We build assembly axes for a large electronics manufacturer that reopens prices every year. Each axis needs a compact AC servo motor with a built-in absolute encoder, run by our existing amplifier. We take 50,000 a year. It is a middle-priced product: accuracy and life sell it, but hand labour on the line comes back at us in the price talks.

A damaged lead must be changed at the machine without opening the winding or the encoder, and a plug must not mate the wrong way round. Earth must connect first and part last.

The maker is a small-motor works. It moulds no plastic wall under 0.8 mm, and its line drives the screws that close the motor's length from one end only.

| Need | Target or limit |
|---|---|
| Continuous output | 400 W: 1.27 N m at 3,000 rpm |
| Short peak; top speed | 4.8 N m; 6,000 rpm |
| Amplifier | 200 V class, three-phase; 2.8 A, peak 10.8 A |
| Position | 17 bits within a turn, serial |
| Rotor inertia | at most 0.5 kg cm² |
| Shaft load | 250 N radial at mid-key, 68 N axial; bearings 15,000 h at 3,000 rpm |
| Mounting | 60 mm square; pilot 50 h7 x 3; four 5.5 holes on a 70 circle; M5 screws reached from behind by a straight 4 mm key |
| Shaft end | 14 h6, tip 30 mm from face, 5 x 5 x 20 key, M5 thread |
| Room | 110 mm behind the face; 50 mm from the axis on the lead side, 60 mm square elsewhere |
| Mass | at most 1.5 kg without leads |
| Surroundings | 40 °C, on a 250 x 250 x 6 aluminium plate; IP65 except at the shaft |
| Winding test | 1,500 V |
| Leads | 5.8 mm sheath, 80 N pull |

**Design reasoning**

**Torque in a small bore**

The amplifier brackets the winding. Rated torque of 1.27 N m from 2.8 A needs at least 0.45 N m/A, slightly more than the peak asks. At 6,000 rpm (628 rad/s) the line back voltage is the torque constant × 628/√3, so 200 V allows at most 0.55. I aim between the two, near the top, because less current means less heat in the lead and the amplifier.

The four mounting screws need open corners, so a round core of about 56 mm is what a 60 mm square holds. The rotor could be short and fat or long and thin. At equal torque, inertia rises with the square of the diameter. My rotor is 33.7 mm over its wrap and 45 mm long. As a solid of 7,600 kg/m³ and 16.5 mm radius it has π/2 × 7,600 × 0.045 × 0.0165⁴ = 0.40 kg cm², and the shaft ends add about 0.03. A 38 mm rotor would pass 0.5 and take slot depth from the copper. The shear in the gap is 16 kPa at rated torque and 60 kPa at peak.

I choose twelve teeth and ten poles, with one coil per tooth. A distributed winding has long overhangs and needs more hand work. Twelve and ten cog 60 times a turn, every 6 degrees, so two rotor rows staggered by 3 degrees cancel the main part. If the gap carries a mean of 0.75 T, each tooth gets 0.30 mWb. With 176 turns a phase, that gives 0.54 N m/A cold. I expect about 0.50 with warm magnets.

**Getting full coils onto the teeth**

Needle winding through slot mouths wastes slot room. Twelve separate teeth would put twelve joints into the bore. I split the core the other way: a star of teeth joined by 0.35 mm bridges at the bore, and a yoke ring shrunk over its tapered tongues. Wound bobbins slide on from outside, and the bore stays one piece. The bridges leak some flux. At 129 sheets of each kind per motor, a progressive die pays easily, and the star comes out of the yoke's middle.

The 0.8 mm wall limit bites here. A full plastic sleeve would cost nearly a layer of wire on each side of the tooth, so the PPS bobbins are open along their long sides and 0.18 mm aramid paper lines the tooth. Even a sleeve of 0.4 mm, from a moulder who can fill it, would be over twice as thick as the paper. Each takes 44 turns of 0.56 mm wire. A phase is about 19.8 m long, or 1.4 ohms. Hot, at 2.7 A, the copper loses 3 × 2.7² × 1.9 = 42 W. That is 11 A/mm², too much for coils standing in air, so thermoset resin is shot through the slots and round both ends to carry heat to the frame.

The magnets are bonded to flats on two sintered cores. At 6,000 rpm each 3.45 g magnet pulls 21 N, about 0.11 MPa on its bond. An aramid wrap backs up the glue and leaves a 0.4 mm gap to the bore.

**The body**

A one-piece cast housing would need draft down a long bore: 1.5 degrees over 65.5 mm is 1.7 mm a side, all to be turned away. I use an extruded 6063 frame between two A380 die castings. The extrusion gives the corner flutes for nothing. The yoke is 0.1 mm larger than the frame's bore. Aluminium outgrows steel by 0.05 mm at 100 °C, so half the grip remains. Aluminium throughout also keeps the mass down.

Four M3 x 75 screws run from the rear bracket into the flange, with 6.2 mm of thread engaged. At 31 mm radius, peak torque asks 39 N of friction at each. The frame's end faces stay bare, so they carry heat and earth to the castings.

**Holding the shaft**

The bearing centres lie 5 and 71 mm behind the face. With 250 N acting 17.5 mm in front, the front bearing sees 250 × 88.5/66 = 335 N and the rear one 85 N. A 6002 would carry that, but its 15 mm bore leaves only a 0.5 mm step to the 14 mm shaft end. The 6003 gives 1.5 mm, enough for a 0.8 mm root radius and a shoulder for the pulley. With 68 N of outward pull plus 30 N from the wave washer, its equivalent load is about 380 N. At a rating of 6.0 kN that is some 22,000 h at 3,000 rpm.

The front bearing is locked both ways, by shoulder and circlip on the shaft and by a plate in the flange. The plate is open on one side, so it slides in past the shaft once the flange is on. The rear 6000 slides against the wave washer and takes up heat growth. A lip seal would add drag and length, and the brief excuses the shaft passage, so I leave a narrow gap.

**Position, beside a hot winding**

A magnetic sensor would be cheaper, but it would sit close to the motor's own field. I use a glass disc with a 256-line main track, each line interpolated 512 times for 17 bits. The disc runs 0.6 mm from its mask. That gap must absorb tolerances and about 0.13 mm of float when inward thrust beats the wave washer. The shaft's end is faced in the assembled motor to set it. The angle of phase U is stored at the final test, so nobody has to turn the disc to a mark.

**Leads that come off**

Flying leads sealed into the body would be cheapest and could not be changed. Each lead instead ends in a plug under a screwed PBT outlet with a flat gasket. A nut squeezes a rubber bush on the sheath and closes a slit nylon clamp. The earth blade stands 6.5 mm above the power socket and the phase blades 4.5, which sets the order of contact. A fence on the socket holds a reversed plug 2 mm clear of the phase blades. An off-centre rib keys the encoder plug. The frame is too thin to tap on one side of the socket, so two of the outlet's screws go into brass inserts. The encoder outlet overhangs a flute. I cut its pedestal back until a 4 mm key, 4.6 across corners, passes with 0.2 mm to spare as drawn.

**Assembly and service**

The wound core goes into the hot frame, then come earth contact, socket, connection board and resin. The rotor enters with bearings, flange and retainer already on it. Bracket, body screws, encoder and cap follow from the rear, then the leads with their outlets, and the key last. To change a lead, four screws free its outlet and the plug pulls off.

**Against the brief**

- Continuous output: to be tested. I estimate 2.7 A, 54 W of loss and a winding near 114 °C.
- Peak torque: to be tested. I expect 5.0 N m with warm magnets, a thin margin; saturation at 10.8 A must be calculated first.
- Top speed: to be tested. Cold back voltage is 195 V, so a cold motor needs a little field weakening; ask the buyer whether the amplifier does this.
- Position: 17 bits by design; to be tested. It is serial, on an RS-485 pair, but the amplifier's protocol is still needed.
- Inertia: met, 0.43 kg cm² against 0.5.
- Shaft load and life: met on bearing fatigue, about 22,000 h against 15,000. Grease life when hot is to be tested.
- Mounting and shaft end: met, drawn to the brief's sizes.
- Key access: met only as drawn. Play in the 3.4 mm screw holes lets the pedestal come 0.3 mm nearer, so it must be cut back further.
- Room: met, 95.5 mm of 110 behind the face and 45.2 mm of 50 from the axis at the power gland nut.
- Mass: met, 1.35 kg against 1.5.
- 40 °C: to be tested, and the weakest point. I estimate 104 °C at the encoder board, whose lowest-rated parts stand 105. One degree is no margin: the board's connector needs a higher rating before the first samples get their heat run.
- IP65 and 1,500 V: to be tested.
- Lead pull: to be tested; I expect about 100 N.
- Lead change and plug keying: met.
- Earth order: met at the motor, by 2 mm. At the amplifier's end the lead plug's contacts are all alike, so its header must have a longer earth pin; to be asked.
- Walls of 0.8 mm: missed in places. The bobbins' cheeks taper to 0.4 mm at the yoke and 0.7 near the bore, the cable clamps' noses to 0.6. The bobbins have only 0.5 beside their pins. Whether they fill is to be tested. The bobbins and clamps go to an outside moulder used to such thin walls, which will show in the price. The buyer hasn't agreed to that; if refused, these walls must grow to 0.8. The gland nuts keep the limit: their spanner flats are 9.9 mm apart and leave 0.83 of wall, where 9.8 would leave 0.78.
- Closing screws from one end: met.
- Price and hand labour: not costed; the minutes per motor must be counted before the price talks.

design.py (build123d, millimetres) builds the pieces and their assembly, and ends with product, the parts list, where each made piece names the folder of its shop programs. Part 1 of 2:

FILE: design.py
"""AC servo motor, 60 mm flange, 400 W, 200 V class, with a 17-bit absolute encoder.

Round pieces lie about Z, with Y up and Z = 0 at the mounting face. Outlets lie with Z up and the cable toward -X.
"""

import functools
import math

from build123d import *


# Outside
SIDE, FLAT, EDGE_R = 60, 39, 1.2
BOLT_CIRCLE, BOLT_HOLE = 70, 5.5  # 60 mm servo flange: 4 x 5.5 on 70, pilot 50 h7
PILOT_D, PILOT_H = 49.99, 3
EAR_T, EAR_R, FLUTE_R = 6, 4, 5.25
FRAME_FRONT, FRAME_REAR, BRACKET_REAR, CAP_PLATE, LENGTH = 9, 74.5, 78.5, 85.5, 95.5
DOME_D = 47
TIE = (16.3, 26.5)  # body screws stand in one pinwheel, cap screws in the other
TIE_SEAT, TIE_RECESS_R, TIE_ROOM = 76.8, 3.2, 80.5
TIE_LENGTH, TIE_THREAD, TIE_DRILL, LOCK_WASHER = 75, 7, 7.8, 1
M3_CLEAR = 3.4

# Die castings
STOCK, DRAFT, CORE_DRAFT, ROOT_R = 0.5, 1.5, 3.5, 0.8
LEAD_IN = 0.4
SPIGOT_H, SPIGOT_PLAY, SPIGOT_IN = 2.5, 0.03, 50.4  # both spigots are turned g6, in H7 bores
POCKET_IN, POCKET_FLOOR, RIB, CORED_D = 40.6, 2.5, 2.4, 4

# Bearings
FRONT_BEARING, REAR_BEARING = (17, 35, 10, 22.8), (10, 26, 8, 15.1)  # 6003 and 6000: bore, outside, width, inner ring
FRONT_SEAT, REAR_SEAT = 35.01, 26.02  # H7 and G7
REAR_BEARING_AT, REAR_BOSS_D, REAR_BOSS_AT, WASHER_FLOOR = 67, 30.4, 66.5, 76.2
CLIP_ROOM_D, CLIP_ROOM = 26, 1.4
FRONT_GAP_D, REAR_GAP_D = 18, 9  # no oil seal
RETAINER_OUT, RETAINER_IN, RETAINER_T, RETAINER_GAP = 50.2, 31, 2.5, 21
RETAINER_TAB, NOTCH_W = 2.8, 3  # its round tab lies in a notch inside the flange's spigot
SEAT_DEPTH = FRONT_BEARING[2] - 0.2  # the bearing stands proud, so that the retainer clamps its ring
RETAINER_SCREWS, RETAINER_CIRCLE, RETAINER_CLEAR, RETAINER_SINK, RETAINER_SEAT, RETAINER_BOSS = 2, 42.6, 2.9, 5, 0.5, 7

# Shaft
SHAFT_D, SHAFT_TIP, COLLAR_AT, COLLAR_R = 13.995, -30, -5, 0.8  # 14 h6
KEY_W, KEY_L, KEY_AT, KEYWAY_W, KEYWAY_DEPTH, KEY_ANGLE = 5, 20, -17.5, 4.98, 3, 165  # ISO 773 key, form A, in a P9 keyway
FRONT_JOURNAL, SHOULDER_D, CORE_SEAT, NECK_D, REAR_JOURNAL, HUB_SEAT = 17.005, 20, 16.03, 13, 10.004, 8.02
HUB_SEAT_AT, SHAFT_END = 75.5, 83
CLIP_GROOVE_D, GROOVE_W, RELIEF = 16.2, 1.1, 0.3  # DIN 471 groove
TIP_THREAD, TIP_DRILL, TIP_CENTRE, END_THREAD, END_DRILL, END_CENTRE = 12, 15, 6, 7, 9, 4  # M5 and M3, in 60 degree centres

# Stator: 12 teeth, star connected; each has 44 turns of grade 2 wire, 0.63 over the enamel, in layers of 9, 9, 9, 9 and 8
TEETH, SHEET, STACK, STACK_AT = 12, 0.35, 45, 18.5
SHEETS, STACK_PLAY = round(STACK / SHEET), 0.6  # the die counts sheets to a height of 45 +-0.25, varnish included
STACK_END, STACK_MID = STACK_AT + STACK, STACK_AT + STACK / 2
FRAME_BORE, FRAME_STEP, YOKE_D, STATOR_BORE = 56, 55.2, 56.1, 34.5  # the shrink fit keeps 0.05 at 100 C
CLOCK_D, CLOCK_L, CLOCK_AT, CLOCK_TIP, CLOCK_PLAY = 2, 5, 58.5, 27.25, 0.1  # one pin in the frame clocks both the stack and the power socket
TOOTH_W, SHOE, BRIDGE, BRIDGE_W, TOOTH_END, YOKE_FLAT = 4.2, 18.05, STATOR_BORE / 2 + SHEET, 3.2, 25.5, 11.4  # a bridge is as narrow as the sheet is thick
TONGUE_ROOT, TONGUE_TIP, TONGUE_H, TOOTH_GRIP = 2.6, 1.6, 0.6, 0.02
SLOT_SLOPE = math.tan(math.pi / TEETH)
CHEEK, CHEEK_TAPER, CHEEK_LAND, CHEEK_R, SLEEVE_L, SLEEVE_R = 0.85, 0.06, 0.45, 4, STACK + 2.8, 0.7
BOBBIN_L, BOBBIN_PLAY, COIL_GAP, COIL_BUILD, COIL_W = STACK + 9, 0.05, 0.16, 2.85, 6
LEDGE_W, LEDGE_H = 0.3, 0.5  # sets the first layer half a wire off the inner cheek
SEPARATOR_T, SEPARATOR_W, LINER_T, LINER_W = 0.18, 5.75, 0.18, 7.4
SLEEVE_W, COIL_OUT = TOOTH_W + 2 * (LINER_T + BOBBIN_PLAY), TOOTH_END - BOBBIN_PLAY - CHEEK
COIL_IN = COIL_OUT - COIL_W
PIN, PIN_AT, PIN_PITCH, PIN_DEPTH, PIN_L, PIN_BLOCK = 0.64, SHOE - 0.3, 4.56, 2.2, 4.9, (1.7, 7, 3)
WIRE, PIN_HOLE, PHASE_PIN_HOLE = 0.56, 1.3, 1.4
LINK_BOARD_AT, LINK_BOARD_T, LINK_BOARD_OUT, LINK_BOARD_IN = STACK_MID + BOBBIN_L / 2 + WIRE, 1.2, 50.8, 33
LOBE_R, LOBE_FROM, LOBE_TO = 27.8, 88, 123  # carries the phase pins
RESIN_FRONT, RESIN_REAR, RESIN_BORE = 12.8, 71.7, 31.2
RESIN_LAND = 1.2  # the resin ends square at a coil's foot, where it fills no knife edge
RESIN_STEP = STACK_MID + BOBBIN_L / 2 - PIN_BLOCK[2]  # the resin keeps the stator's bore to 1.5 behind the rotor

# Rotor: 10 poles in two staggered rows
POLES, STAGGER, CORE_L, CORE_FLAT, CORE_BORE = 10, 3, STACK / 2, 14, 16
PEG_CIRCLE, PEG_D, PEG_H, PEG_PLAY, PEG_DRAFT = 22, 2.5, 1, 0.05, 10
MAGNET_W, MAGNET_EDGE, MAGNET_PLAY, ROTOR_D, WRAP, CORE_RIB = 8.3, 2.1, 0.1, 33.3, 0.2, 0.4

# Encoder
NECK_OUT, NECK_IN, NECK_H, CAP_BORE = 49.56, 40.2, 3, 49.6
RING_D, RING_CORD, RING_AT, RING_GROOVE = 48, 1, 79.3, 1.4
CAP_WALL, CAP_SEAT = 2, 3.3
BASE_D, BASE_H, BASE_WALL, BASE_FLOOR, BASE_HOLE, COLUMN_D = 40, 8.8, 1.5, 1.2, 13, 4.6
BASE_CIRCLE, BASE_ANGLE, M2_CLEAR = 35.4, 90, 2.2
DOWEL_D, DOWEL_L, DOWEL_ANGLES, DOWEL_HOLE, DOWEL_WAY, DOWEL_PLAY = 2.5, 16, (150, 300), 2.48, 2.6, 0.05  # hole in the bracket, way in the base, play in the board
TRACK_R, LAMP_D, LAMP_H, LAMP_LEAD_R, LAMP_PITCH, LAMP_HOLE = 12.3, 4.7, 3.4, 17, 2.54, 0.8
HUB_AT, HUB_D, HUB_BORE, HUB_FLANGE, HUB_FLANGE_T, HUB_NOSE, HUB_TOP, HUB_HOLE, HUB_CHAMFER = 79, 12, 8, 17, 1.2, 10, 86.2, 3.2, 0.3  # pressed on, H7 on r6
HUB_SINK, HUB_SINK_AT = 6, 84.3
DISC_AT, DISC_D, DISC_T, DISC_PLAY, SENSOR, SENSOR_T, MASK_T = 84.5, 30, 1, 0.3, 5, 0.9, 0.3  # the play is room to centre the tracks
BOARD_AT, BOARD_T, BOARD_D = BRACKET_REAR + BASE_H, 1, 41
BOARD_FLAT, BOARD_FLAT_ANGLE = 16.5, 45
HEADER, HEADER_WALL = (6.6, 4.5, 1.55), 0.4  # Molex Pico-EZmate, 4 poles

# Outlets: box (front, rear, width, top), its rounds (corner, shoulder), plate (length, width), screws (along, across), rails' gap, deck's front, nut's back, cable's height, neck's thread
POWER = dict(box=(-7.25, 7.25, 16.8, 11), rounds=(1.8, 0), plate=(19.4, 25.6), screws=(14.4, 20.6), gap=16.8, deck=-9.7, nut=-10.4, cable=5.3, thread=4.2)
SIGNAL = dict(box=(-3.8, 4.8, 11.6, 11.7), rounds=(1, 3), plate=(12.4, 21.2), screws=(8, 16.6), gap=12.8, deck=-4.1, nut=-4.6, cable=6.1, thread=2.6)
POWER_AT, SOCKET_T, SOCKET_STEP = (62.5, -7), 4, 0.5
SIGNAL_AT, SIGNAL_ANGLE, PEDESTAL_TOP = (86.9, 16.2), 16, 31.5
PEDESTAL_SIDE, PEDESTAL_UNDER, PEDESTAL_FOOT = 22.2, 27.3, 21.5  # a straight 4 mm key passes along the flute to its mounting screw
OUTLET_WALL, PLATE_T, PLATE_R, ROOM_R, BAND, RIB_W, GASKET_GAP, GASKET_T = 1.2, 2.5, 2.2, 0.8, 2, 1.8, 0.8, 1
CABLE_D, GLAND_D, GLAND_PITCH, GLAND_L, GLAND_BORE, SADDLE_D = 5.8, 9, 0.75, 5.7, 6.2, 8
NUT_D, NUT_ROOT, NUT_RIBS, NUT_RIB_L, NUT_L, NUT_NOSE, NUT_FLATS, NUT_MOUTH, NUT_GAP = 11.8, 10.9, 36, 7.2, 9.3, 10.7, 9.9, 7.2, 0.3
NUT_THREAD, NUT_BORE, NUT_CONE = 6.55, 8.3, 18
BUSH_D, BUSH_BORE, BUSH_L, BUSH_SQUEEZE = 8.2, 5.5, 1.9, 0.4
CLAMP_D, CLAMP_BORE, CLAMP_CREST, CLAMP_CREST_AT, CLAMP_L, CLAMP_SLIT = 8.1, 5.8, 5.2, 0.7, 2.6, 1.5  # its crest bites 0.3 into the sheath
CLAMP_AT = GLAND_L - NUT_GAP - BUSH_SQUEEZE + BUSH_L
WELL, WELL_DEPTH, WELL_DRAFT = (6.4, 9.4), 5, 4.2
WAY, WAY_AT, WAY_DEPTH, WAY_DRAFT, GUIDE_L = (5.4, 5.6), (0.5, -1.4), 14, 2.6, 9
OUTLET_SCREW, SOCKET_SCREW, OUTLET_THREAD, OUTLET_DRILL, INSERT_D = 6, 10, 4.4, 5.6, 3  # every M2 has 3.5 of thread in metal
WINDOW_AT, WINDOW, WINDOW_R, SKIRT, SKIRT_WALL, SKIRT_PLAY = 67.5, (13, 7.4), 2, 1.6, 0.9, 0.15
PHASE_AT, PHASE_PITCH, PHASE_R, PHASE_H, EARTH_H = 66.6, 4.2, 26.5, 4.5, 6.5  # heights over the socket: earth makes first and breaks last
CONTACT_T, PHASE_W, PHASE_ROOT, PHASE_SHOULDER, PHASE_TAIL, PHASE_GRIP = 0.6, 1.2, 1.3, 2.4, 1, 0.08  # 1.2 x 0.6 tabs
EARTH_AT, EARTH_W, EARTH_HOLE, EARTH_WASHER, EARTH_SCREW, BLADE_W, BLADE_AT, BLADE_LEAD = (58.7, -12.5), 4.8, 2.7, 0.6, 5, 2.8, 3.4, 0.5
SPOT_D, SPOT_DEPTH, EARTH_ROOM = 8.5, 0.2, (5.8, 3.2)  # bare metal under the earth contact; width and height of its room in the socket
FENCE_AT, FENCE_T, FENCE_PLAY = (1.6, -1.6), 1, 0.15
PLUG_FRONT, PLUG_REAR, PLUG_W, PLUG_GRIP = -1.3, 5.7, 13.6, 0.05

UP = (Align.CENTER, Align.CENTER, Align.MIN)
DOWN = (Align.CENTER, Align.CENTER, Align.MAX)
TIES = [(TIE[0], TIE[1]), (-TIE[1], TIE[0]), (-TIE[0], -TIE[1]), (TIE[1], -TIE[0])]
CAP_SCREWS = [(-x, y) for x, y in TIES]
PHASE_PINS = [(x := POWER_AT[1] + k * PHASE_PITCH, math.sqrt(PHASE_R**2 - x**2)) for k in (-1, 0, 1)]
SIN, COS = math.sin(math.radians(SIGNAL_ANGLE)), math.cos(math.radians(SIGNAL_ANGLE))
POWER_SCREWS = [tuple(place.position)[:2] for place in GridLocations(*POWER["screws"], 2, 2)]
IN_FRAME, IN_INSERTS = [p for p in POWER_SCREWS if p[1] < 0], [p for p in POWER_SCREWS if p[1] > 0]  # the frame's wall is thick enough to tap on one side only
FRAME_TOP = Plane((POWER_AT[1], SIDE / 2, POWER_AT[0]), x_dir=(0, 0, 1), z_dir=(0, 1, 0))
PEDESTAL = Plane((SIGNAL_AT[1], PEDESTAL_TOP, SIGNAL_AT[0]), x_dir=(-SIN, 0, COS), z_dir=(0, 1, 0))


def around(d, count, start=0):
    """Points at even steps on a circle."""
    return [(d / 2 * math.cos(a), d / 2 * math.sin(a)) for a in (math.radians(start + 360 * k / count) for k in range(count))]


def on_top(z, x):
    """A point of the frame's top, in the power socket's coordinates."""
    return z - POWER_AT[0], x - POWER_AT[1]


DOWELS = [around(BASE_CIRCLE, 1, angle)[0] for angle in DOWEL_ANGLES]
WINDOW_SPOT, CLOCK_SPOT, EARTH_SPOT = on_top(WINDOW_AT, POWER_AT[1]), on_top(CLOCK_AT, 0), on_top(*EARTH_AT)
BLADE_SPOT = (EARTH_SPOT[0] + BLADE_AT + CONTACT_T / 2, EARTH_SPOT[1] + (EARTH_W - BLADE_W) / 2)
PHASE_SPOTS = [on_top(PHASE_AT, x) for x, y in PHASE_PINS]


def each_tooth(half):
    """An outline from the points of half a tooth pitch."""
    pitch = [(x, -y) for x, y in half[::-1]] + half
    return [tuple(Vector(x, y).rotate(Axis.Z, 360 * k / TEETH))[:2] for k in range(TEETH) for x, y in pitch]


def lean(height, angle=DRAFT):
    return height * math.tan(math.radians(angle))


def turned(*points):
    """A solid of revolution about Z through points (radius, z)."""
    with BuildPart() as part:
        with BuildSketch(Plane.XZ):
            Polygon(*points, align=None)
        revolve(axis=Axis.Z)
    return part.part


def tapped(size, core, thread, drilled):
    """A blind tapped hole down from z = 0, with the drill's point."""
    return turned((0, 0), (size / 2, 0), (size / 2, -thread), (core / 2, -thread), (core / 2, -drilled), (0, -drilled - lean(core / 2, 20)))


def circles(part, *spots):
    """The part's round edges at these (radius, z)."""
    return [e for e in part.edges().filter_by(GeomType.CIRCLE) if any(math.dist((e.radius, e.arc_center.Z), spot) < 0.05 for spot in spots)]


def die_steel(sketch, z, depth, draft):
    """What a die presses into a casting from z: drafted, with a rounded foot."""
    with BuildPart() as steel:
        extrude(Plane.XY.offset(z) * sketch, amount=depth, taper=draft)
        fillet(steel.edges().filter_by_position(Axis.Z, z + depth - 0.01, z + depth + 0.01), ROOT_R)
    return steel.part


def corner_notches(at, radius):
    """Four notches, each open to a corner of the square, whose round ends are centred like the point at."""
    with BuildSketch() as notches:
        with PolarLocations(0, 4):
            with Locations((at[0] - radius, at[1] - radius)):
                RectangleRounded(24, 24, radius, align=(Align.MIN, Align.MIN))
    return notches.sketch


FLUTES = corner_notches((FLAT / 2 + FLUTE_R,) * 2, FLUTE_R)


def body_section():
    with BuildSketch() as section:
        Rectangle(SIDE, SIDE)
        add(FLUTES, mode=Mode.SUBTRACT)
        fillet([v for v in section.vertices() if max(abs(v.X), abs(v.Y)) > SIDE / 2 - 0.01], EDGE_R)
    return section.sketch


# ---------------------------------------------------------------- housing


@functools.cache
def flange_casting():
    boss, top = SEAT_DEPTH + STOCK, FRAME_FRONT + SPIGOT_H + STOCK
    with BuildPart() as casting:
        with BuildSketch(Plane.XY.offset(-STOCK)):
            RectangleRounded(SIDE, SIDE, EAR_R)
        extrude(amount=FRAME_FRONT + 2 * STOCK, taper=DRAFT)
        add(die_steel(FLUTES, FRAME_FRONT + STOCK, EAR_T - FRAME_FRONT - STOCK, DRAFT + 0.3), mode=Mode.SUBTRACT)
        with Locations((0, 0, -STOCK)):
            Cone(PILOT_D / 2 + STOCK - lean(PILOT_H, 3), PILOT_D / 2 + STOCK, PILOT_H, align=DOWN)
        add(turned((0, EAR_T), (FRAME_STEP / 2 + STOCK, EAR_T), (FRAME_STEP / 2 + STOCK, FRAME_FRONT + STOCK), (FRAME_STEP / 2 + STOCK - 0.15, top), (SPIGOT_IN / 2 - 0.3, top), (SPIGOT_IN / 2 - STOCK, boss), (0, boss)))
        # cored bearing bore, circlip room and shaft hole
        seat = FRONT_SEAT / 2 - 0.25
        add(turned((0, top), (seat, top), (seat, boss), (seat - lean(boss - STOCK, 3), STOCK), (CLIP_ROOM_D / 2 - 0.3, STOCK), (CLIP_ROOM_D / 2 - STOCK, STOCK - CLIP_ROOM),
                   (FRONT_GAP_D / 2 - 0.3, STOCK - CLIP_ROOM), (FRONT_GAP_D / 2 - STOCK, -PILOT_H - STOCK), (0, -PILOT_H - STOCK)), mode=Mode.SUBTRACT)
        fillet(circles(casting, (PILOT_D / 2 + STOCK, -STOCK), (FRAME_STEP / 2 + STOCK, FRAME_FRONT + STOCK), (seat - lean(boss - STOCK, 3), STOCK), (CLIP_ROOM_D / 2 - STOCK, STOCK - CLIP_ROOM)), ROOT_R)
        # six pockets between the screw bosses and ribs
        with BuildSketch(mode=Mode.PRIVATE) as pockets:
            Circle(SPIGOT_IN / 2 - STOCK - 0.1)
            Circle(POCKET_IN / 2, mode=Mode.SUBTRACT)
            with PolarLocations(RETAINER_CIRCLE / 2, RETAINER_SCREWS):
                Rectangle(12, RETAINER_BOSS, mode=Mode.SUBTRACT)
            with PolarLocations(RETAINER_CIRCLE / 2, 4, 45):
                Rectangle(12, RIB, mode=Mode.SUBTRACT)
            fillet(pockets.vertices(), 1.5)
        add(die_steel(pockets.sketch, boss, POCKET_FLOOR - boss, CORE_DRAFT), mode=Mode.SUBTRACT)
        with Locations(*[(x, y, FRAME_FRONT + STOCK) for x, y in CAP_SCREWS]):
            Cone(CORED_D / 2 - lean(FRAME_FRONT - POCKET_FLOOR, CORE_DRAFT), CORED_D / 2, FRAME_FRONT + STOCK - POCKET_FLOOR, align=DOWN, mode=Mode.SUBTRACT)
        with Locations(*[(x, y, -STOCK) for x, y in around(RETAINER_CIRCLE, RETAINER_SCREWS)]):
            Cone(RETAINER_CLEAR / 2, RETAINER_CLEAR / 2 + lean(boss + STOCK, 2), boss + STOCK, align=UP, mode=Mode.SUBTRACT)
            Cone(RETAINER_SINK / 2 - 0.2, RETAINER_SINK / 2 - 0.4, PILOT_H, align=DOWN, mode=Mode.SUBTRACT)
    return casting.part


def make_front_flange():
    spigot, top, boss, c = (FRAME_STEP - SPIGOT_PLAY) / 2, FRAME_FRONT + SPIGOT_H, SEAT_DEPTH, LEAD_IN
    with BuildPart() as flange:
        add(flange_casting())
        # turned all over its front and rear
        add(turned((FRONT_GAP_D / 2, -PILOT_H), (PILOT_D / 2 - c, -PILOT_H), (PILOT_D / 2, c - PILOT_H), (PILOT_D / 2, 0), (SIDE, 0), (SIDE, FRAME_FRONT), (spigot, FRAME_FRONT),
                   (spigot, top - c), (spigot - c, top), (SPIGOT_IN / 2, top), (SPIGOT_IN / 2, boss), (FRONT_SEAT / 2 + c, boss), (FRONT_SEAT / 2, boss - c), (FRONT_SEAT / 2, 0),
                   (CLIP_ROOM_D / 2, 0), (CLIP_ROOM_D / 2, -CLIP_ROOM), (FRONT_GAP_D / 2, -CLIP_ROOM)), mode=Mode.INTERSECT)
        with PolarLocations(BOLT_CIRCLE / 2, 4, 45):
            Hole(BOLT_HOLE / 2)
        with Locations(*[(x, y, RETAINER_SEAT) for x, y in around(RETAINER_CIRCLE, RETAINER_SCREWS)]):
            Cylinder(RETAINER_SINK / 2, PILOT_H + RETAINER_SEAT, align=DOWN, mode=Mode.SUBTRACT)
        with Locations(*[(x, y, FRAME_FRONT) for x, y in TIES]):
            add(tapped(3, 2.5, TIE_THREAD, TIE_DRILL), mode=Mode.SUBTRACT)
        with Locations((0, -SPIGOT_IN / 2, boss)):
            Cylinder(NOTCH_W / 2, SPIGOT_H, align=UP, mode=Mode.SUBTRACT)
    return flange.part


def make_frame():
    """Both end faces are bare: they carry the earth and the heat on to flange and bracket."""
    step, bore, c = FRAME_STEP / 2, FRAME_BORE / 2, LEAD_IN
    with BuildPart() as frame:
        with BuildSketch(Plane.XY.offset(FRAME_FRONT)):
            add(body_section())
            with Locations(*TIES):
                Circle(M3_CLEAR / 2, mode=Mode.SUBTRACT)
        extrude(amount=FRAME_REAR - FRAME_FRONT)
        add(turned((0, FRAME_FRONT), (step + c, FRAME_FRONT), (step, FRAME_FRONT + c), (step, STACK_AT), (bore, STACK_AT), (bore, FRAME_REAR - c), (bore + c, FRAME_REAR), (0, FRAME_REAR)), mode=Mode.SUBTRACT)
        with BuildSketch(FRAME_TOP):
            with Locations(WINDOW_SPOT):
                RectangleRounded(WINDOW[1], WINDOW[0], WINDOW_R)
            with Locations(EARTH_SPOT):
                Circle(2.5 / 2)  # M2.5 for the earth screw
            with Locations(CLOCK_SPOT):
                Circle(CLOCK_D / 2)
        extrude(amount=-8, mode=Mode.SUBTRACT)
        with Locations(FRAME_TOP):
            with Locations(EARTH_SPOT):
                Cylinder(SPOT_D / 2, SPOT_DEPTH, align=DOWN, mode=Mode.SUBTRACT)
            with Locations(*IN_FRAME):
                add(tapped(2, 1.6, OUTLET_THREAD, OUTLET_DRILL), mode=Mode.SUBTRACT)
    return frame.part


@functools.cache
def bracket_casting():
    face, back, nose, top = FRAME_REAR - STOCK, BRACKET_REAR + STOCK, REAR_BOSS_AT - STOCK, BRACKET_REAR + NECK_H + STOCK
    ring, seat, boss = FRAME_REAR - SPIGOT_H - STOCK, REAR_SEAT / 2 - 0.25, REAR_BOSS_D / 2
    root, floor = boss + lean(face - nose, 1.8), seat - lean(WASHER_FLOOR - STOCK - nose, 3)
    with BuildPart() as casting:
        extrude(Plane.XY.offset(face) * body_section(), amount=back - face, taper=DRAFT + 0.7)
        extrude(Plane.XY.offset(TIE_SEAT) * corner_notches(TIE, TIE_RECESS_R), amount=back - TIE_SEAT, taper=-CORE_DRAFT, mode=Mode.SUBTRACT)
        add(turned((FRAME_BORE / 2 + STOCK, face), (FRAME_BORE / 2 + STOCK - 0.15, ring), (SPIGOT_IN / 2 + 0.3, ring), (SPIGOT_IN / 2, face)))
        add(turned((0, nose), (boss, nose), (root, face), (0, face)))
        add(turned((NECK_OUT / 2 + STOCK, back), (NECK_OUT / 2 + STOCK - 0.15, top), (NECK_IN / 2 - 0.25, top), (NECK_IN / 2 - 0.55, back)))
        add(turned((0, nose), (seat, nose), (floor, WASHER_FLOOR - STOCK), (REAR_GAP_D / 2 - 0.3, WASHER_FLOOR - STOCK), (REAR_GAP_D / 2 - 0.6, back), (0, back)), mode=Mode.SUBTRACT)
        fillet(circles(casting, (FRAME_BORE / 2 + STOCK, face), (SPIGOT_IN / 2, face), (root, face), (floor, WASHER_FLOOR - STOCK), (NECK_OUT / 2 + STOCK, back), (NECK_IN / 2 - 0.55, back)), ROOT_R)
    return casting.part


def make_rear_bracket():
    spigot, ring, top, c = (FRAME_BORE - SPIGOT_PLAY) / 2, FRAME_REAR - SPIGOT_H, BRACKET_REAR + NECK_H, LEAD_IN
    neck, groove, clear = NECK_OUT / 2, RING_D / 2, REAR_BOSS_D / 2 + 3
    with BuildPart() as bracket:
        add(bracket_casting())
        # turned: bearing seat and spigot in front, encoder seat and sealing neck behind
        add(turned((REAR_GAP_D / 2, WASHER_FLOOR), (REAR_SEAT / 2, WASHER_FLOOR), (REAR_SEAT / 2, REAR_BOSS_AT + c), (REAR_SEAT / 2 + c, REAR_BOSS_AT), (clear, REAR_BOSS_AT), (clear, ring),
                   (spigot - c, ring), (spigot, ring + c), (spigot, FRAME_REAR), (SIDE, FRAME_REAR), (SIDE, BRACKET_REAR), (neck, BRACKET_REAR),
                   (neck, RING_AT), (groove, RING_AT), (groove, RING_AT + RING_GROOVE), (neck, RING_AT + RING_GROOVE), (neck, top - c), (neck - c, top),
                   (NECK_IN / 2 + c, top), (NECK_IN / 2, top - c), (NECK_IN / 2, BRACKET_REAR), (REAR_GAP_D / 2, BRACKET_REAR)), mode=Mode.INTERSECT)
        with Locations(Plane.XY.offset(BRACKET_REAR)):
            with Locations(*TIES):
                Hole(M3_CLEAR / 2)
            with Locations(*CAP_SCREWS):
                Hole(3 / 2)  # M3
            with Locations(*around(BASE_CIRCLE, 3, BASE_ANGLE)):
                Hole(2 / 2)  # M2
            with Locations(*DOWELS):
                Hole(DOWEL_HOLE / 2)
    return bracket.part


def head_rooms():
    """Room in the cap's face for the body screws' heads."""
    with BuildPart() as rooms:
        extrude(Plane.XY.offset(BRACKET_REAR - STOCK) * corner_notches(TIE, TIE_RECESS_R), amount=TIE_ROOM - BRACKET_REAR + STOCK, taper=CORE_DRAFT)
    return rooms.part


def socket_well():
    """The encoder socket's well in the cap, and the way down for its wires"""
    with BuildPart() as well:
        with BuildSketch(PEDESTAL.offset(STOCK)):
            with Locations((WAY_AT[0], 0)):
                RectangleRounded(*WELL, 1.2)
        extrude(amount=-WELL_DEPTH - STOCK, taper=WELL_DRAFT)
        with BuildSketch(PEDESTAL.offset(-WELL_DEPTH)):
            with Locations(WAY_AT):
                RectangleRounded(*WAY, 1.5)
        extrude(amount=-WAY_DEPTH, taper=WAY_DRAFT)
    return well.part


def cap_room():
    face, room, seat, deep = BRACKET_REAR - STOCK, DOME_D / 2 - CAP_WALL, CAP_BORE / 2 - 0.3, BRACKET_REAR + CAP_SEAT
    with BuildPart() as core:
        add(turned((0, face), (seat, face), (seat - 0.3, deep), (room + 0.1, deep + 1.5), (room - 0.4, LENGTH - CAP_WALL), (0, LENGTH - CAP_WALL)))
        fillet(circles(core, (seat - 0.3, deep), (room - 0.4, LENGTH - CAP_WALL)), ROOT_R)
    return core.part


PEDESTAL_LEFT = SIGNAL_AT[1] - (SIGNAL["plate"][1] / 2 - PLATE_R) * COS - (SIGNAL["plate"][0] / 2 - PLATE_R) * SIN - PLATE_R


def pedestal_reach():
    """The pedestal seen from behind: it overhangs the flute, and leaves the middle of it free"""
    face, flank, left = BRACKET_REAR - STOCK, FLAT / 2 - 0.2, PEDESTAL_LEFT - 0.2
    with BuildPart() as reach:
        with BuildSketch(Plane.XY.offset(face)) as outline:
            Polygon((left, 15), (15, 12), (flank, 10), (flank, PEDESTAL_FOOT), (PEDESTAL_SIDE, PEDESTAL_FOOT + PEDESTAL_SIDE - flank), (PEDESTAL_SIDE, PEDESTAL_UNDER),
                    (SIDE, PEDESTAL_UNDER), (SIDE, SIDE), (left, SIDE), align=None)
            fillet([v for v in outline.vertices() if flank - 0.1 < v.X < SIDE / 2 and v.Y > PEDESTAL_FOOT - 0.1], ROOT_R)
        extrude(amount=LENGTH - face + 1, taper=DRAFT)
    return reach.part


@functools.cache
def cap_casting():
    face, dome = BRACKET_REAR - STOCK, DOME_D / 2
    with BuildPart() as pedestal:
        with BuildSketch(PEDESTAL.offset(STOCK)):
            RectangleRounded(*SIGNAL["plate"], PLATE_R)
        extrude(amount=-PEDESTAL_TOP)
        with Locations((PEDESTAL_LEFT, 0, CAP_PLATE - 1)):
            Box(4, SIDE / 2 - 0.5, 3.6, align=Align.MIN)  # fills the lee of the slanted side
        add(pedestal_reach(), mode=Mode.INTERSECT)
    with BuildPart() as casting:
        extrude(Plane.XY.offset(face) * body_section(), amount=CAP_PLATE - face, taper=DRAFT + 0.3)
        add(head_rooms(), mode=Mode.SUBTRACT)
        with Locations((0, 0, CAP_PLATE)):
            Cone(dome, dome - lean(LENGTH - CAP_PLATE), LENGTH - CAP_PLATE, align=UP)
        fillet([casting.edges().sort_by(Axis.Z)[-1], *circles(casting, (dome, CAP_PLATE))], ROOT_R)
        add(pedestal.part)
        add(cap_room(), mode=Mode.SUBTRACT)
        add(socket_well(), mode=Mode.SUBTRACT)
    return casting.part


def make_encoder_cap():
    with BuildPart() as cap:
        add(cap_casting())
        split(bisect_by=Plane.XY.offset(BRACKET_REAR), keep=Keep.TOP)
        split(bisect_by=PEDESTAL, keep=Keep.BOTTOM)
        deep = BRACKET_REAR + CAP_SEAT
        add(turned((0, BRACKET_REAR), (CAP_BORE / 2 + LEAD_IN, BRACKET_REAR), (CAP_BORE / 2, BRACKET_REAR + 0.7), (CAP_BORE / 2, deep), (0, deep)), mode=Mode.SUBTRACT)
        with Locations(*[(x, y, BRACKET_REAR) for x, y in CAP_SCREWS]):
            Cylinder(M3_CLEAR / 2, CAP_PLATE - BRACKET_REAR, align=UP, mode=Mode.SUBTRACT)
        with Locations(PEDESTAL):
            with GridLocations(*SIGNAL["screws"], 2, 2):
                add(tapped(2, 1.6, OUTLET_THREAD, OUTLET_DRILL), mode=Mode.SUBTRACT)
    return cap.part


def make_bearing_retainer():
    """Open on one side, so that it goes in past the shaft once the flange is on; its rim and its tab place its threads."""
    with BuildPart() as retainer:
        with BuildSketch() as outline:
            Circle(RETAINER_OUT / 2)
            with Locations((0, -SPIGOT_IN / 2)):
                Circle(RETAINER_TAB / 2)
            Circle(RETAINER_IN / 2, mode=Mode.SUBTRACT)
            Rectangle(RETAINER_GAP, SIDE, align=(Align.CENTER, Align.MIN), mode=Mode.SUBTRACT)
            fillet([v for v in outline.vertices() if v.Y > 1], RETAINER_T / 2)
            with PolarLocations(RETAINER_CIRCLE / 2, RETAINER_SCREWS):
                Circle(2.5 / 2, mode=Mode.SUBTRACT)  # M2.5
        extrude(amount=RETAINER_T)
    return retainer.part


# ---------------------------------------------------------------- stator

NOTCH = [(TOOTH_END + TONGUE_H, TONGUE_TIP / 2), (TOOTH_END, TONGUE_ROOT / 2)]
YOKE_INSIDE = each_tooth([*NOTCH, (TOOTH_END, YOKE_FLAT / 2)])
BRIDGE_CORNER = tuple(Vector(BRIDGE, -BRIDGE_W / 2).rotate(Axis.Z, 180 / TEETH))[:2]


def star_outline(grip):
    """Each tooth ends in a tapered tongue, which finds its notch in the yoke."""
    return each_tooth([*[(x + grip, y) for x, y in NOTCH], (TOOTH_END + grip, TOOTH_W / 2), (SHOE, TOOTH_W / 2), (SHOE, BRIDGE_CORNER[1] - 0.4), BRIDGE_CORNER])


def make_yoke_lamination():
    with BuildPart() as sheet:
        with BuildSketch():
            Circle(YOKE_D / 2)
            Polygon(*YOKE_INSIDE, align=None, mode=Mode.SUBTRACT)
            with Locations((0, CLOCK_TIP - CLOCK_PLAY)):
                RectangleRounded(CLOCK_D + CLOCK_PLAY, 3, SHEET / 2, align=(Align.CENTER, Align.MIN), mode=Mode.SUBTRACT)
        extrude(amount=SHEET)
    return sheet.part


def make_tooth_lamination():
    with BuildPart() as sheet:
        with BuildSketch():
            Polygon(*star_outline(TOOTH_GRIP), align=None)
            Circle(STATOR_BORE / 2, mode=Mode.SUBTRACT)
        extrude(amount=SHEET)
    return sheet.part


def make_clock_pin():
    with BuildPart() as pin:
        Cylinder(CLOCK_D / 2 + 0.02, CLOCK_L, align=UP)
        chamfer(pin.edges().filter_by(GeomType.CIRCLE), 0.15)
        Hole(CLOCK_D / 2 - 0.4)
    return pin.part


def slot_side(x):
    """The point at x on the line that coil and cheeks keep to, beside the slot's middle."""
    return x, x * SLOT_SLOPE - COIL_GAP


def both_sides(*half):
    """A section from its half; it is thickest on the parting, y = 0."""
    return [*half, *[(x, -y) for x, y in half[-2:0:-1]]]


def ledge():
    with BuildPart() as step:
        with BuildSketch(Plane.YZ.offset(COIL_IN + LEDGE_W)):
            RectangleRounded(SLEEVE_W + 2 * LEDGE_H, SLEEVE_L + 2 * LEDGE_H, SLEEVE_R + LEDGE_H)
        extrude(amount=-LEDGE_W - CHEEK / 2)
    return step.part


@functools.cache
def bobbin_body():
    """X runs along the tooth, Z along the stack from its middle. Both cheeks stand at least as wide as the winding next to them."""
    end, t, (thick, wide, high) = BOBBIN_L / 2, CHEEK_TAPER, PIN_BLOCK
    inner = both_sides((COIL_IN, 0), slot_side(COIL_IN - t), slot_side(COIL_IN - CHEEK + t), (COIL_IN - CHEEK, 0))
    outer = both_sides((COIL_OUT, 0), slot_side(COIL_OUT + t), slot_side(COIL_OUT + CHEEK_LAND), (COIL_OUT + CHEEK - t, YOKE_FLAT / 2), (COIL_OUT + CHEEK, 0))
    with BuildPart() as body:
        for section, top, radius in ((inner, end, CHEEK_R / 2), (outer, end + WIRE, CHEEK_R)):
            half = section[1][1] + 0.2
            with BuildPart() as cheek:
                with BuildSketch():
                    Polygon(*section, align=None)
                extrude(amount=end + WIRE, both=True)
                with BuildSketch(Plane.YZ) as outline:
                    Polygon((0, top), (-half, top - 0.1), (-half, 0.1 - end), (0, -end), (half, 0.1 - end), (half, top - 0.1), align=None)
                    fillet([v for v in outline.vertices() if abs(v.X) > 1], radius)
                extrude(amount=SIDE / 2, mode=Mode.INTERSECT)
        with BuildSketch(Plane.YZ.offset(COIL_IN - CHEEK / 2)):
            RectangleRounded(SLEEVE_W, SLEEVE_L, SLEEVE_R)
        extrude(amount=COIL_W + CHEEK)
        add(ledge())
        with BuildSketch(Plane.XY.offset(end)):
            Polygon(*both_sides((PIN_AT + thick / 2, 0), (PIN_AT + thick / 2 - t, wide / 2), (PIN_AT - thick / 2 + t, wide / 2), (PIN_AT - thick / 2, 0)), align=None)
        extrude(amount=-high)
    return body.part


def tooth_way():
    """Widest at the inner cheek, whose lead-in takes the lined tooth and stops on its shoe. It leaves the long sides open, as room for copper."""
    seat, flare = SHOE + BOBBIN_PLAY, 2 * LEAD_IN
    with BuildPart() as way:
        for x, wider, longer in ((TOOTH_END, 0, 0), (seat, 0.5, 0.14), (seat - LEAD_IN, 0.5 + flare, 0.14 + flare)):
            with BuildSketch(Plane.YZ.offset(x)):
                Rectangle(SLEEVE_W + wider, STACK + STACK_PLAY + 2 * LINER_T + longer)
        loft(ruled=True)
    return way.part


def pin_holes(length):
    with BuildPart() as holes:
        with Locations(*[(PIN_AT, y, BOBBIN_L / 2 - PIN_DEPTH) for y in (-PIN_PITCH / 2, PIN_PITCH / 2)]):
            Box(PIN - 0.05, PIN - 0.05, length, align=UP)
    return holes.part


def make_bobbin():
    with BuildPart() as bobbin:
        add(bobbin_body())
        add(tooth_way(), mode=Mode.SUBTRACT)
        add(pin_holes(PIN_DEPTH), mode=Mode.SUBTRACT)
    return bobbin.part


def coil_body(lap=0, land=0):
    """Five layers deep, and stepped down toward the bore, where the slot narrows; a land squares off the foot of that slope."""
    knee = (SLEEVE_W / 2 + COIL_BUILD + COIL_GAP) / SLOT_SLOPE
    with BuildPart() as coil:
        for x in sorted({COIL_IN - lap, COIL_IN + land, knee, COIL_OUT + lap}):
            build = min(slot_side(max(x, COIL_IN + land))[1] - SLEEVE_W / 2, COIL_BUILD)
            with BuildSketch(Plane.YZ.offset(x)):
                RectangleRounded(SLEEVE_W + 2 * build, SLEEVE_L + 2 * build, SLEEVE_R + build)
        loft(ruled=True)
        # start and finish cross the inner cheek to their pins
        rise, end = COIL_IN + 0.2, BOBBIN_L / 2
        for y in (-PIN_PITCH / 2, PIN_PITCH / 2):
            with BuildSketch(Plane.XZ.offset(-y)):
                Polygon((rise, end - 2), (rise + WIRE, end - 2), (rise + WIRE, end + WIRE), (PIN_AT + PIN / 2, end + WIRE), (PIN_AT + PIN / 2, end), (rise, end), align=None)
            extrude(amount=WIRE / 2, both=True)
    return coil.part


def make_coil():
    with BuildPart() as coil:
        add(coil_body())
        with BuildSketch(Plane.YZ):
            RectangleRounded(SLEEVE_W, SLEEVE_L, SLEEVE_R)
        extrude(amount=SIDE / 2, mode=Mode.SUBTRACT)
        add(ledge(), mode=Mode.SUBTRACT)
    return coil.part


def make_slot_liner():
    """One turn of paper round a tooth, from its shoe to the yoke. Its lap, on the stack's end, is not drawn"""
    sheets = SHEETS * SHEET
    with BuildPart() as liner:
        with BuildSketch(Plane.YZ.offset(SHOE)):
            with Locations((0, (sheets - STACK) / 2)):
                RectangleRounded(TOOTH_W + 2 * LINER_T, sheets + 2 * LINER_T, LINER_T)
                Rectangle(TOOTH_W, sheets, mode=Mode.SUBTRACT)
        extrude(amount=LINER_W)
    return liner.part


def make_coil_pin():
    with BuildPart() as pin:
        Box(PIN, PIN, PIN_L, align=UP)
    return pin.part


def make_phase_separator():
    """It stands on the bridge in the middle of a slot, and parts two coils wherever they come within 1 mm."""
    with BuildPart() as paper:
        with Locations((BRIDGE, 0, 0)):
            Box(SEPARATOR_W, SEPARATOR_T, BOBBIN_L, align=(Align.MIN, Align.CENTER, Align.CENTER))
    return paper.part


COIL_PINS = each_tooth([(PIN_AT, PIN_PITCH / 2)])
PIN_FOOT = STACK_MID + BOBBIN_L / 2 - PIN_DEPTH


def link_board_outline():
    with BuildSketch() as outline:
        Circle(LOBE_R)
        Polygon((0, 0), *around(3 * SIDE, 1, LOBE_FROM), *around(3 * SIDE, 1, LOBE_TO), align=None, mode=Mode.INTERSECT)
        Circle(LINK_BOARD_OUT / 2)
        Circle(LINK_BOARD_IN / 2, mode=Mode.SUBTRACT)
    return outline.sketch


def make_connection_board():
    with BuildPart() as board:
        with BuildSketch():
            add(link_board_outline())
            with Locations(*COIL_PINS):
                Circle(PIN_HOLE / 2, mode=Mode.SUBTRACT)
            with Locations(*PHASE_PINS):
                Circle(PHASE_PIN_HOLE / 2, mode=Mode.SUBTRACT)
        extrude(amount=LINK_BOARD_T)
    return board.part


def wound_tooth():
    """The room that one bobbin takes with its coil and pins."""
    end = BOBBIN_L / 2
    with BuildPart() as tooth:
        add(bobbin_body())
        add(coil_body(lap=0.2, land=RESIN_LAND))
        with Locations((COIL_IN - CHEEK / 2, 0, -end)):
            Box(CHEEK + 0.1, 2 * COIL_IN * SLOT_SLOPE + 0.2, BOBBIN_L + WIRE, align=UP)  # the inner cheeks close into a ring
        with Locations((PIN_AT - PIN_BLOCK[0] / 2, 0, end + WIRE)):
            Box(PIN_BLOCK[0] + COIL_W + CHEEK / 2, PIN_BLOCK[1], PIN_BLOCK[2] + WIRE, align=(Align.MIN, Align.CENTER, Align.MAX))  # wire ends, solder and the narrow gap under the board
        with Locations((COIL_OUT + CHEEK / 2, 0, end + WIRE)):
            Box(CHEEK + 0.3, 2 * CHEEK_R + 1, 1.2, align=DOWN)  # the wedges where the board rests on the outer cheek
        with Locations((COIL_OUT + CHEEK / 2, 1, -end)):
            Box(CHEEK + 0.1, 2.4, 0.4)  # the bobbin's gate scar
        with Locations(*[(PIN_AT, y, PIN_FOOT - STACK_MID) for y in (-PIN_PITCH / 2, PIN_PITCH / 2)]):
            add(make_coil_pin())
    return tooth.part


def mandrel():
    """What the stator's mould keeps clear inside the frame: the rotor's way from the front, and the bearing boss's from the rear."""
    front, rear = STATOR_BORE / 2 + 0.1, RESIN_BORE / 2 + 0.15
    return turned((0, FRAME_FRONT), (FRAME_STEP / 2, FRAME_FRONT), (FRAME_STEP / 2, RESIN_FRONT), (front, RESIN_FRONT), (STATOR_BORE / 2, STACK_AT), (STATOR_BORE / 2, RESIN_STEP),
                  (RESIN_BORE / 2, RESIN_STEP), (rear, RESIN_REAR), (FRAME_BORE / 2, RESIN_REAR), (FRAME_BORE / 2, FRAME_REAR), (0, FRAME_REAR))


@functools.cache
def make_stator_moulding():
    """One shot fills both ends, the frame's window, and a channel 2 to 3 wide through each slot.

    What seeps into narrower gaps, along the separators, behind the cheeks and in the yoke's groove, stays outside the mandrel and is not drawn
    """
    paper_edge, sheets = BRIDGE + SEPARATOR_W, SHEETS * SHEET
    with BuildPart() as resin:
        with Locations((0, 0, RESIN_FRONT)):
            Cylinder(FRAME_STEP / 2, STACK_AT - RESIN_FRONT, align=UP)
        with Locations((0, 0, STACK_AT + sheets)):
            Cylinder(FRAME_BORE / 2, RESIN_REAR - STACK_AT - sheets, align=UP)
        with BuildSketch(Plane.XY.offset(STACK_AT)):
            RegularPolygon(COIL_OUT + 0.2, TEETH, major_radius=False, rotation=180 / TEETH)
        extrude(amount=sheets)
        for inset, top in ((0, -SKIRT), (SKIRT_PLAY + SKIRT_WALL, 0)):
            with BuildSketch(FRAME_TOP.offset(top)):
                with Locations(WINDOW_SPOT):
                    RectangleRounded(WINDOW[1] - 2 * inset, WINDOW[0] - 2 * inset, WINDOW_R - inset)
            extrude(amount=-6)
        add(mandrel(), mode=Mode.SUBTRACT)
        with Locations((0, 0, STACK_MID)):
            with PolarLocations(0, TEETH):
                add(wound_tooth(), mode=Mode.SUBTRACT)
            with PolarLocations(0, TEETH, 180 / TEETH):
                add(make_phase_separator(), mode=Mode.SUBTRACT)
            with PolarLocations(paper_edge, TEETH, 180 / TEETH):
                Box(paper_edge - COIL_IN, 2.4, SLEEVE_L + 2.4, align=(Align.MAX, Align.CENTER, Align.CENTER), mode=Mode.SUBTRACT)
        with BuildSketch(Plane.XY.offset(RESIN_STEP)):
            RegularPolygon(COIL_IN - CHEEK / 2, TEETH, major_radius=False, rotation=180 / TEETH)
        extrude(amount=PIN_BLOCK[2] - BOBBIN_L, mode=Mode.SUBTRACT)
        extrude(Plane.XY.offset(LINK_BOARD_AT) * link_board_outline(), amount=LINK_BOARD_T, mode=Mode.SUBTRACT)
        add([Pos(x, 0, 0) * phase_pin(y) for x, y in PHASE_PINS], mode=Mode.SUBTRACT)
    return resin.part


# ---------------------------------------------------------------- rotor


def make_shaft():
    c, boss = LEAD_IN, FRONT_BEARING[2]
    out, front, shoulder, core, neck, rear, hub = (d / 2 for d in (SHAFT_D, FRONT_JOURNAL, SHOULDER_D, CORE_SEAT, NECK_D, REAR_JOURNAL, HUB_SEAT))
    with BuildPart() as shaft:
        add(turned((0, SHAFT_TIP), (out - c, SHAFT_TIP), (out, SHAFT_TIP + c), (out, COLLAR_AT), (front - c, COLLAR_AT), (front, COLLAR_AT + c), (front, boss), (shoulder, boss), (shoulder, STACK_AT),
                   (core, STACK_AT), (core, STACK_END - c), (core - c, STACK_END), (neck, STACK_END), (neck, REAR_BEARING_AT), (rear, REAR_BEARING_AT), (rear, HUB_SEAT_AT - c), (rear - c, HUB_SEAT_AT),
                   (hub, HUB_SEAT_AT), (hub, SHAFT_END - c), (hub - c, SHAFT_END), (0, SHAFT_END)))
        fillet(shaft.edges().filter_by(GeomType.CIRCLE).filter_by_position(Axis.Z, COLLAR_AT - 0.01, COLLAR_AT + 0.01).sort_by(SortBy.RADIUS)[0], COLLAR_R)
        # circlip groove, and reliefs for the grinding wheel
        for root, z in ((CLIP_GROOVE_D / 2, -GROOVE_W), (front - RELIEF, boss - GROOVE_W), (core - RELIEF, STACK_AT), (rear - RELIEF, REAR_BEARING_AT)):
            add(turned((root, z), (SHOULDER_D, z), (SHOULDER_D, z + GROOVE_W), (root, z + GROOVE_W)), mode=Mode.SUBTRACT)
        with BuildSketch(Plane.YZ.offset(out - KEYWAY_DEPTH)):
            with Locations((0, KEY_AT)):
                SlotOverall(KEY_L, KEYWAY_W, rotation=90)
        extrude(amount=KEY_W, mode=Mode.SUBTRACT)
        with Locations(Plane.XY.offset(SHAFT_TIP).reverse()):
            add(tapped(5, 4.2, TIP_THREAD, TIP_DRILL), mode=Mode.SUBTRACT)
            Cone(0, TIP_CENTRE / 2, lean(TIP_CENTRE / 2, 60), align=DOWN, mode=Mode.SUBTRACT)
        with Locations((0, 0, SHAFT_END)):
            add(tapped(3, 2.5, END_THREAD, END_DRILL), mode=Mode.SUBTRACT)
            Cone(0, END_CENTRE / 2, lean(END_CENTRE / 2, 60), align=DOWN, mode=Mode.SUBTRACT)
    return shaft.part


def make_key():
    with BuildPart() as key:
        with BuildSketch(Plane.YZ):
            SlotOverall(KEY_L, KEY_W, rotation=90)
        extrude(amount=KEY_W)
        chamfer(key.faces().sort_by(Axis.X)[-1].edges(), 0.25)
    return key.part


def core_outline():
    """Ten flats for the magnets, with a low rib between each two."""
    half = MAGNET_W / 2 + MAGNET_PLAY
    pitch = [(CORE_FLAT + CORE_RIB, -half - 0.1), (CORE_FLAT, -half), (CORE_FLAT, half), (CORE_FLAT + CORE_RIB, half + 0.1)]
    with BuildSketch() as outline:
        Polygon(*[tuple(Vector(x, y).rotate(Axis.Z, 360 * k / POLES))[:2] for k in range(POLES) for x, y in pitch], align=None)
    return outline.sketch


def pegs(d, height, z, angle):
    with BuildPart() as pair:
        with Locations(*[(x, y, z) for x, y in around(PEG_CIRCLE, 2, angle)]):
            Cone(d / 2, d / 2 - lean(height, PEG_DRAFT), height, align=UP)
    return pair.part


def core_pegs():
    return pegs(PEG_D, PEG_H, CORE_L, STAGGER)


def core_pits():
    return pegs(PEG_D + PEG_PLAY, PEG_H + 0.2, 0, 0)


def make_rotor_core():
    """One core's pegs go into the next one's pits, and set the stagger."""
    with BuildPart() as core:
        extrude(core_outline(), amount=CORE_L)
        Hole(CORE_BORE / 2)
        chamfer(core.edges().filter_by(GeomType.CIRCLE), LEAD_IN)
        add(core_pegs())
        add(core_pits(), mode=Mode.SUBTRACT)
    return core.part


def make_magnet():
    edge = CORE_FLAT + MAGNET_EDGE
    with BuildPart() as magnet:
        with BuildSketch():
            with BuildLine():
                Polyline((edge, -MAGNET_W / 2), (CORE_FLAT, -MAGNET_W / 2), (CORE_FLAT, MAGNET_W / 2), (edge, MAGNET_W / 2))
                ThreePointArc((edge, MAGNET_W / 2), (ROTOR_D / 2, 0), (edge, -MAGNET_W / 2))
            make_face()
        extrude(amount=CORE_L - 0.1)
    return magnet.part


def tube(outside, inside, length):
    with BuildPart() as part:
        Cylinder(outside / 2, length, align=UP)
        Hole(inside / 2)
    return part.part


def make_magnet_wrap():
    """One row's tape, with the epoxy that beds it on the magnets' crowns."""
    with BuildPart() as wrap:
        add(tube(ROTOR_D + 2 * WRAP, ROTOR_D - 1, CORE_L - 0.1))
        with PolarLocations(0, POLES):
            add(make_magnet(), mode=Mode.SUBTRACT)
    return wrap.part


def inner_ring(bore, outside, width, land):
    with BuildPart() as ring:
        add(tube(land, bore, width))
        with Locations((0, 0, width / 2)):
            Torus((bore + outside) / 4, (outside - bore) / 7 + 0.02, mode=Mode.SUBTRACT)
    return ring.part

def outer_ring(bore, outside, width, land):
    """Balls, cage and both shields are drawn as part of this ring"""
    r, lip = land / 2 + 0.1, outside / 2 - (outside - bore) / 8
    with BuildPart() as ring:
        add(turned((r, 0.3), (lip, 0.3), (lip, 0), (outside / 2, 0), (outside / 2, width), (lip, width), (lip, width - 0.3), (r, width - 0.3)))
        with Locations((0, 0, width / 2)):
            Torus((bore + outside) / 4, (outside - bore) / 7)
    return ring.part


def make_circlip():
    with BuildPart() as clip:
        with BuildSketch():
            with Locations((-0.5, 0)):
                Circle(CLIP_GROOVE_D / 2 + 1.8)
            with Locations((9.9, 2.3), (9.9, -2.3)):
                Circle(1.8)
                Circle(0.85, mode=Mode.SUBTRACT)
            Circle(CLIP_GROOVE_D / 2, mode=Mode.SUBTRACT)
            with Locations((10, 0)):
                Rectangle(8, 1.4, mode=Mode.SUBTRACT)
        extrude(amount=1)
    return clip.part


def make_wave_washer():
    """Three waves, squeezed 0.9 as fitted; drawn only 0.2 into the bearing and into the bracket"""
    strip, gap = 0.3, WASHER_FLOOR - REAR_BEARING_AT - REAR_BEARING[2]
    wave = (gap + 0.4 - strip) / 2
    rims = [Edge.make_spline([(x, y, (gap - strip) / 2 + wave * math.cos(k * math.pi / 4)) for k, (x, y) in enumerate(around(d, 24))], periodic=True) for d in (21.6, 25.6)]
    with BuildPart() as washer:
        add(Solid.extrude(Face.make_surface_from_curves(*rims), (0, 0, strip)))
    return washer.part


# ---------------------------------------------------------------- encoder


def make_encoder_base():
    holder = LAMP_D + 0.1
    with BuildPart() as base:
        r, rise = BASE_D / 2, BASE_H - NECK_H
        add(turned((BASE_HOLE / 2, 0), (r - 0.3, 0), (r, 0.3), (r, NECK_H), (r - lean(rise, 1), BASE_H), (r - BASE_WALL + lean(BASE_H, 1), BASE_H), (r - BASE_WALL, BASE_FLOOR), (BASE_HOLE / 2, BASE_FLOOR)))
        for places, hole in ((around(BASE_CIRCLE, 3, BASE_ANGLE), M2_CLEAR), (DOWELS, DOWEL_WAY)):
            with Locations(*[(x, y, BASE_FLOOR) for x, y in places]):
                Cone(COLUMN_D / 2, COLUMN_D / 2 - lean(BASE_H, 0.6), BASE_H - BASE_FLOOR, align=UP)
            with Locations(*places):
                Cone(hole / 2, hole / 2 + lean(BASE_H, 0.5), BASE_H, align=UP, mode=Mode.SUBTRACT)
        # the emitter's holder, open toward its leads
        with BuildSketch(Plane.XY.offset(BASE_FLOOR)):
            with Locations((0, -TRACK_R)):
                Circle(holder / 2 + 1)
                Circle(holder / 2, mode=Mode.SUBTRACT)
                Rectangle(LAMP_PITCH + 1, holder, align=(Align.CENTER, Align.MAX), mode=Mode.SUBTRACT)
        extrude(amount=2.6)
    return base.part


def make_emitter():
    reach, top = LAMP_LEAD_R - TRACK_R, BASE_H - BASE_FLOOR + BOARD_T + 0.6
    with BuildPart() as lamp:
        Cylinder(LAMP_D / 2, LAMP_H, align=UP)
        fillet(lamp.edges().sort_by(Axis.Z)[-1], 1.2)
        for x in (-LAMP_PITCH / 2, LAMP_PITCH / 2):
            with BuildSketch(Plane.YZ.offset(x)):
                Polygon((0, 0.3), (-reach - 0.2, 0.3), (-reach - 0.2, top), (0.2 - reach, top), (0.2 - reach, 0.7), (0, 0.7), align=None)
            extrude(amount=0.2, both=True)
    return lamp.part


def make_encoder_hub():
    under, c = DISC_AT - HUB_FLANGE_T, HUB_CHAMFER
    return turned((HUB_BORE / 2 + c, HUB_AT), (HUB_D / 2, HUB_AT), (HUB_D / 2, under), (HUB_FLANGE / 2, under), (HUB_FLANGE / 2, DISC_AT), (HUB_NOSE / 2, DISC_AT), (HUB_NOSE / 2, HUB_TOP - c),
                  (HUB_NOSE / 2 - c, HUB_TOP), (HUB_SINK / 2, HUB_TOP), (HUB_SINK / 2, HUB_SINK_AT), (HUB_HOLE / 2, HUB_SINK_AT), (HUB_HOLE / 2, SHAFT_END), (HUB_BORE / 2, SHAFT_END), (HUB_BORE / 2, HUB_AT + c))


def make_code_disc():
    return tube(DISC_D, HUB_NOSE + DISC_PLAY, DISC_T)


def make_encoder_dowel():
    with BuildPart() as dowel:
        Cylinder(DOWEL_D / 2, DOWEL_L, align=UP)
        chamfer(dowel.edges().filter_by(GeomType.CIRCLE), DOWEL_D / 10)
    return dowel.part


def block(length, width, height):
    with BuildPart() as part:
        Box(length, width, height, align=UP)
    return part.part


def make_encoder_board():
    with BuildPart() as board:
        with BuildSketch():
            Circle(BOARD_D / 2)
            with PolarLocations(BOARD_FLAT + 5, 1, BOARD_FLAT_ANGLE):
                Rectangle(10, BOARD_D, mode=Mode.SUBTRACT)
            with Locations(*DOWELS):
                Circle((DOWEL_D + DOWEL_PLAY) / 2, mode=Mode.SUBTRACT)
            with Locations(*around(BASE_CIRCLE, 3, BASE_ANGLE)):
                Circle(M2_CLEAR / 2, mode=Mode.SUBTRACT)
            with Locations((-LAMP_PITCH / 2, -LAMP_LEAD_R), (LAMP_PITCH / 2, -LAMP_LEAD_R)):
                Circle(LAMP_HOLE / 2, mode=Mode.SUBTRACT)
        extrude(amount=BOARD_T)
    return board.part


def plug_outline(grip):
    """The board's plug, which is pressed straight down; its cut corners key it."""
    with BuildSketch() as outline:
        Rectangle(*(side - 2 * HEADER_WALL + grip for side in HEADER[:2]))
        chamfer(outline.vertices().group_by(Axis.Y)[-1], 0.5)
    return outline.sketch


def make_board_header():
    with BuildPart() as header:
        Box(*HEADER, align=UP)
        extrude(Plane.XY.offset(HEADER_WALL) * plug_outline(0), amount=HEADER[2], mode=Mode.SUBTRACT)
        with Locations((0, -HEADER[1] / 2, HEADER[2])):
            Box(4.6, 1, 0.7, align=DOWN, mode=Mode.SUBTRACT)  # the wires' way out
    return header.part


def make_board_plug():
    with BuildPart() as plug:
        extrude(plug_outline(PLUG_GRIP), amount=HEADER[2] - HEADER_WALL)
    return plug.part


# ---------------------------------------------------------------- outlets


def shoulders(width, top, radius, front, rear):
    """What a round takes off the two top edges of a box, from front to rear."""
    with BuildPart() as corners:
        with BuildSketch(Plane.YZ.offset(front)):
            with Locations((0, top)):
                Rectangle(width + 2, 2 * radius)
                RectangleRounded(width, 4 * radius, radius, align=(Align.CENTER, Align.MAX), mode=Mode.SUBTRACT)
        extrude(amount=rear - front)
    return corners.part


def outlet_room(box, rounds, **_):
    front, rear, width, top = box
    with BuildPart() as room:
        with BuildSketch():
            with Locations(((front + rear) / 2, 0)):
                RectangleRounded(rear - front - 2 * OUTLET_WALL, width - 2 * OUTLET_WALL, ROOM_R)
        extrude(amount=top - OUTLET_WALL, taper=0.6)
        if rounds[1]:
            add(shoulders(width - 2 * OUTLET_WALL, top - OUTLET_WALL, rounds[1] - OUTLET_WALL, front, rear), mode=Mode.SUBTRACT)
    return room.part


def cable_way(box, nut, cable, **_):
    start = box[0] + OUTLET_WALL + 0.5
    with BuildPart() as way:
        with Locations(Plane((start, 0, cable), z_dir=(-1, 0, 0))):
            Cone(GLAND_BORE / 2, GLAND_BORE / 2 + lean(start - nut + GLAND_L, 0.6), start - nut + GLAND_L, align=UP)
    return way.part


def outlet(box, rounds, plate, screws, gap, deck, nut, cable, thread):
    front, rear, width, top = box
    tip = nut + NUT_GAP - GLAND_L
    with BuildPart() as housing:
        with BuildSketch(Plane.XY.offset(PLATE_T)):
            with Locations(((front + rear) / 2, 0)):
                RectangleRounded(rear - front, width, rounds[0])
        extrude(amount=top - PLATE_T, taper=0.8)
        fillet(housing.faces().sort_by(Axis.Z)[-1].edges(), 0.7)
        if rounds[1]:  # round shoulders, up to a square band at the back
            add(shoulders(width, top, rounds[1], front, rear - BAND), mode=Mode.SUBTRACT)
        # two rails take the screws; the gasket lies between them
        with BuildSketch():
            RectangleRounded(*plate, PLATE_R)
            with Locations((deck, 0)):
                Rectangle(plate[0], gap, align=(Align.MAX, Align.CENTER), mode=Mode.SUBTRACT)
            with GridLocations(*screws, 2, 2):
                Circle(M2_CLEAR / 2, mode=Mode.SUBTRACT)
        extrude(amount=PLATE_T)
        Box(2 * plate[0], gap, GASKET_GAP, align=UP, mode=Mode.SUBTRACT)
        # saddle with its rib, then the neck, whose M9 x 0.75 thread is cut after moulding
        with BuildSketch(Plane.YZ.offset(deck)):
            with Locations((0, cable)):
                Circle(SADDLE_D / 2)
                Rectangle(SADDLE_D, cable - PLATE_T + 0.5, align=(Align.CENTER, Align.MAX))
                Rectangle(RIB_W, top - cable, align=(Align.CENTER, Align.MIN))
        extrude(amount=front - deck + 1)
        with Locations(Plane.YZ.offset(tip)):
            with Locations((0, cable)):
                Cylinder(SADDLE_D / 2, deck - tip + 0.3, align=UP)
                Cylinder(GLAND_D / 2, thread, align=UP)
        chamfer(housing.faces().sort_by(Axis.X)[0].edges(), 0.5)
        add(outlet_room(box, rounds), mode=Mode.SUBTRACT)
        add(cable_way(box, nut, cable), mode=Mode.SUBTRACT)
    return housing.part


def make_power_outlet():
    return outlet(**POWER)


def make_encoder_outlet():
    return outlet(**SIGNAL)


def gasket(box, rounds, plate, gap, deck, **_):
    with BuildPart() as seal:
        with BuildSketch():
            with Locations(((deck + plate[0] / 2) / 2, 0)):
                RectangleRounded(plate[0] / 2 - deck - 0.2, gap - 0.2, 0.8)
            add(outlet_room(box, rounds).faces().sort_by(Axis.Z)[0], mode=Mode.SUBTRACT)
        extrude(amount=GASKET_T)
    return seal.part


def make_power_gasket():
    return gasket(**POWER)


def make_encoder_gasket():
    return gasket(**SIGNAL)


def cone_at(radius):
    """How far from the gland nut's back its cone has this radius."""
    return NUT_L - lean(radius - NUT_MOUTH / 2, 90 - NUT_CONE)
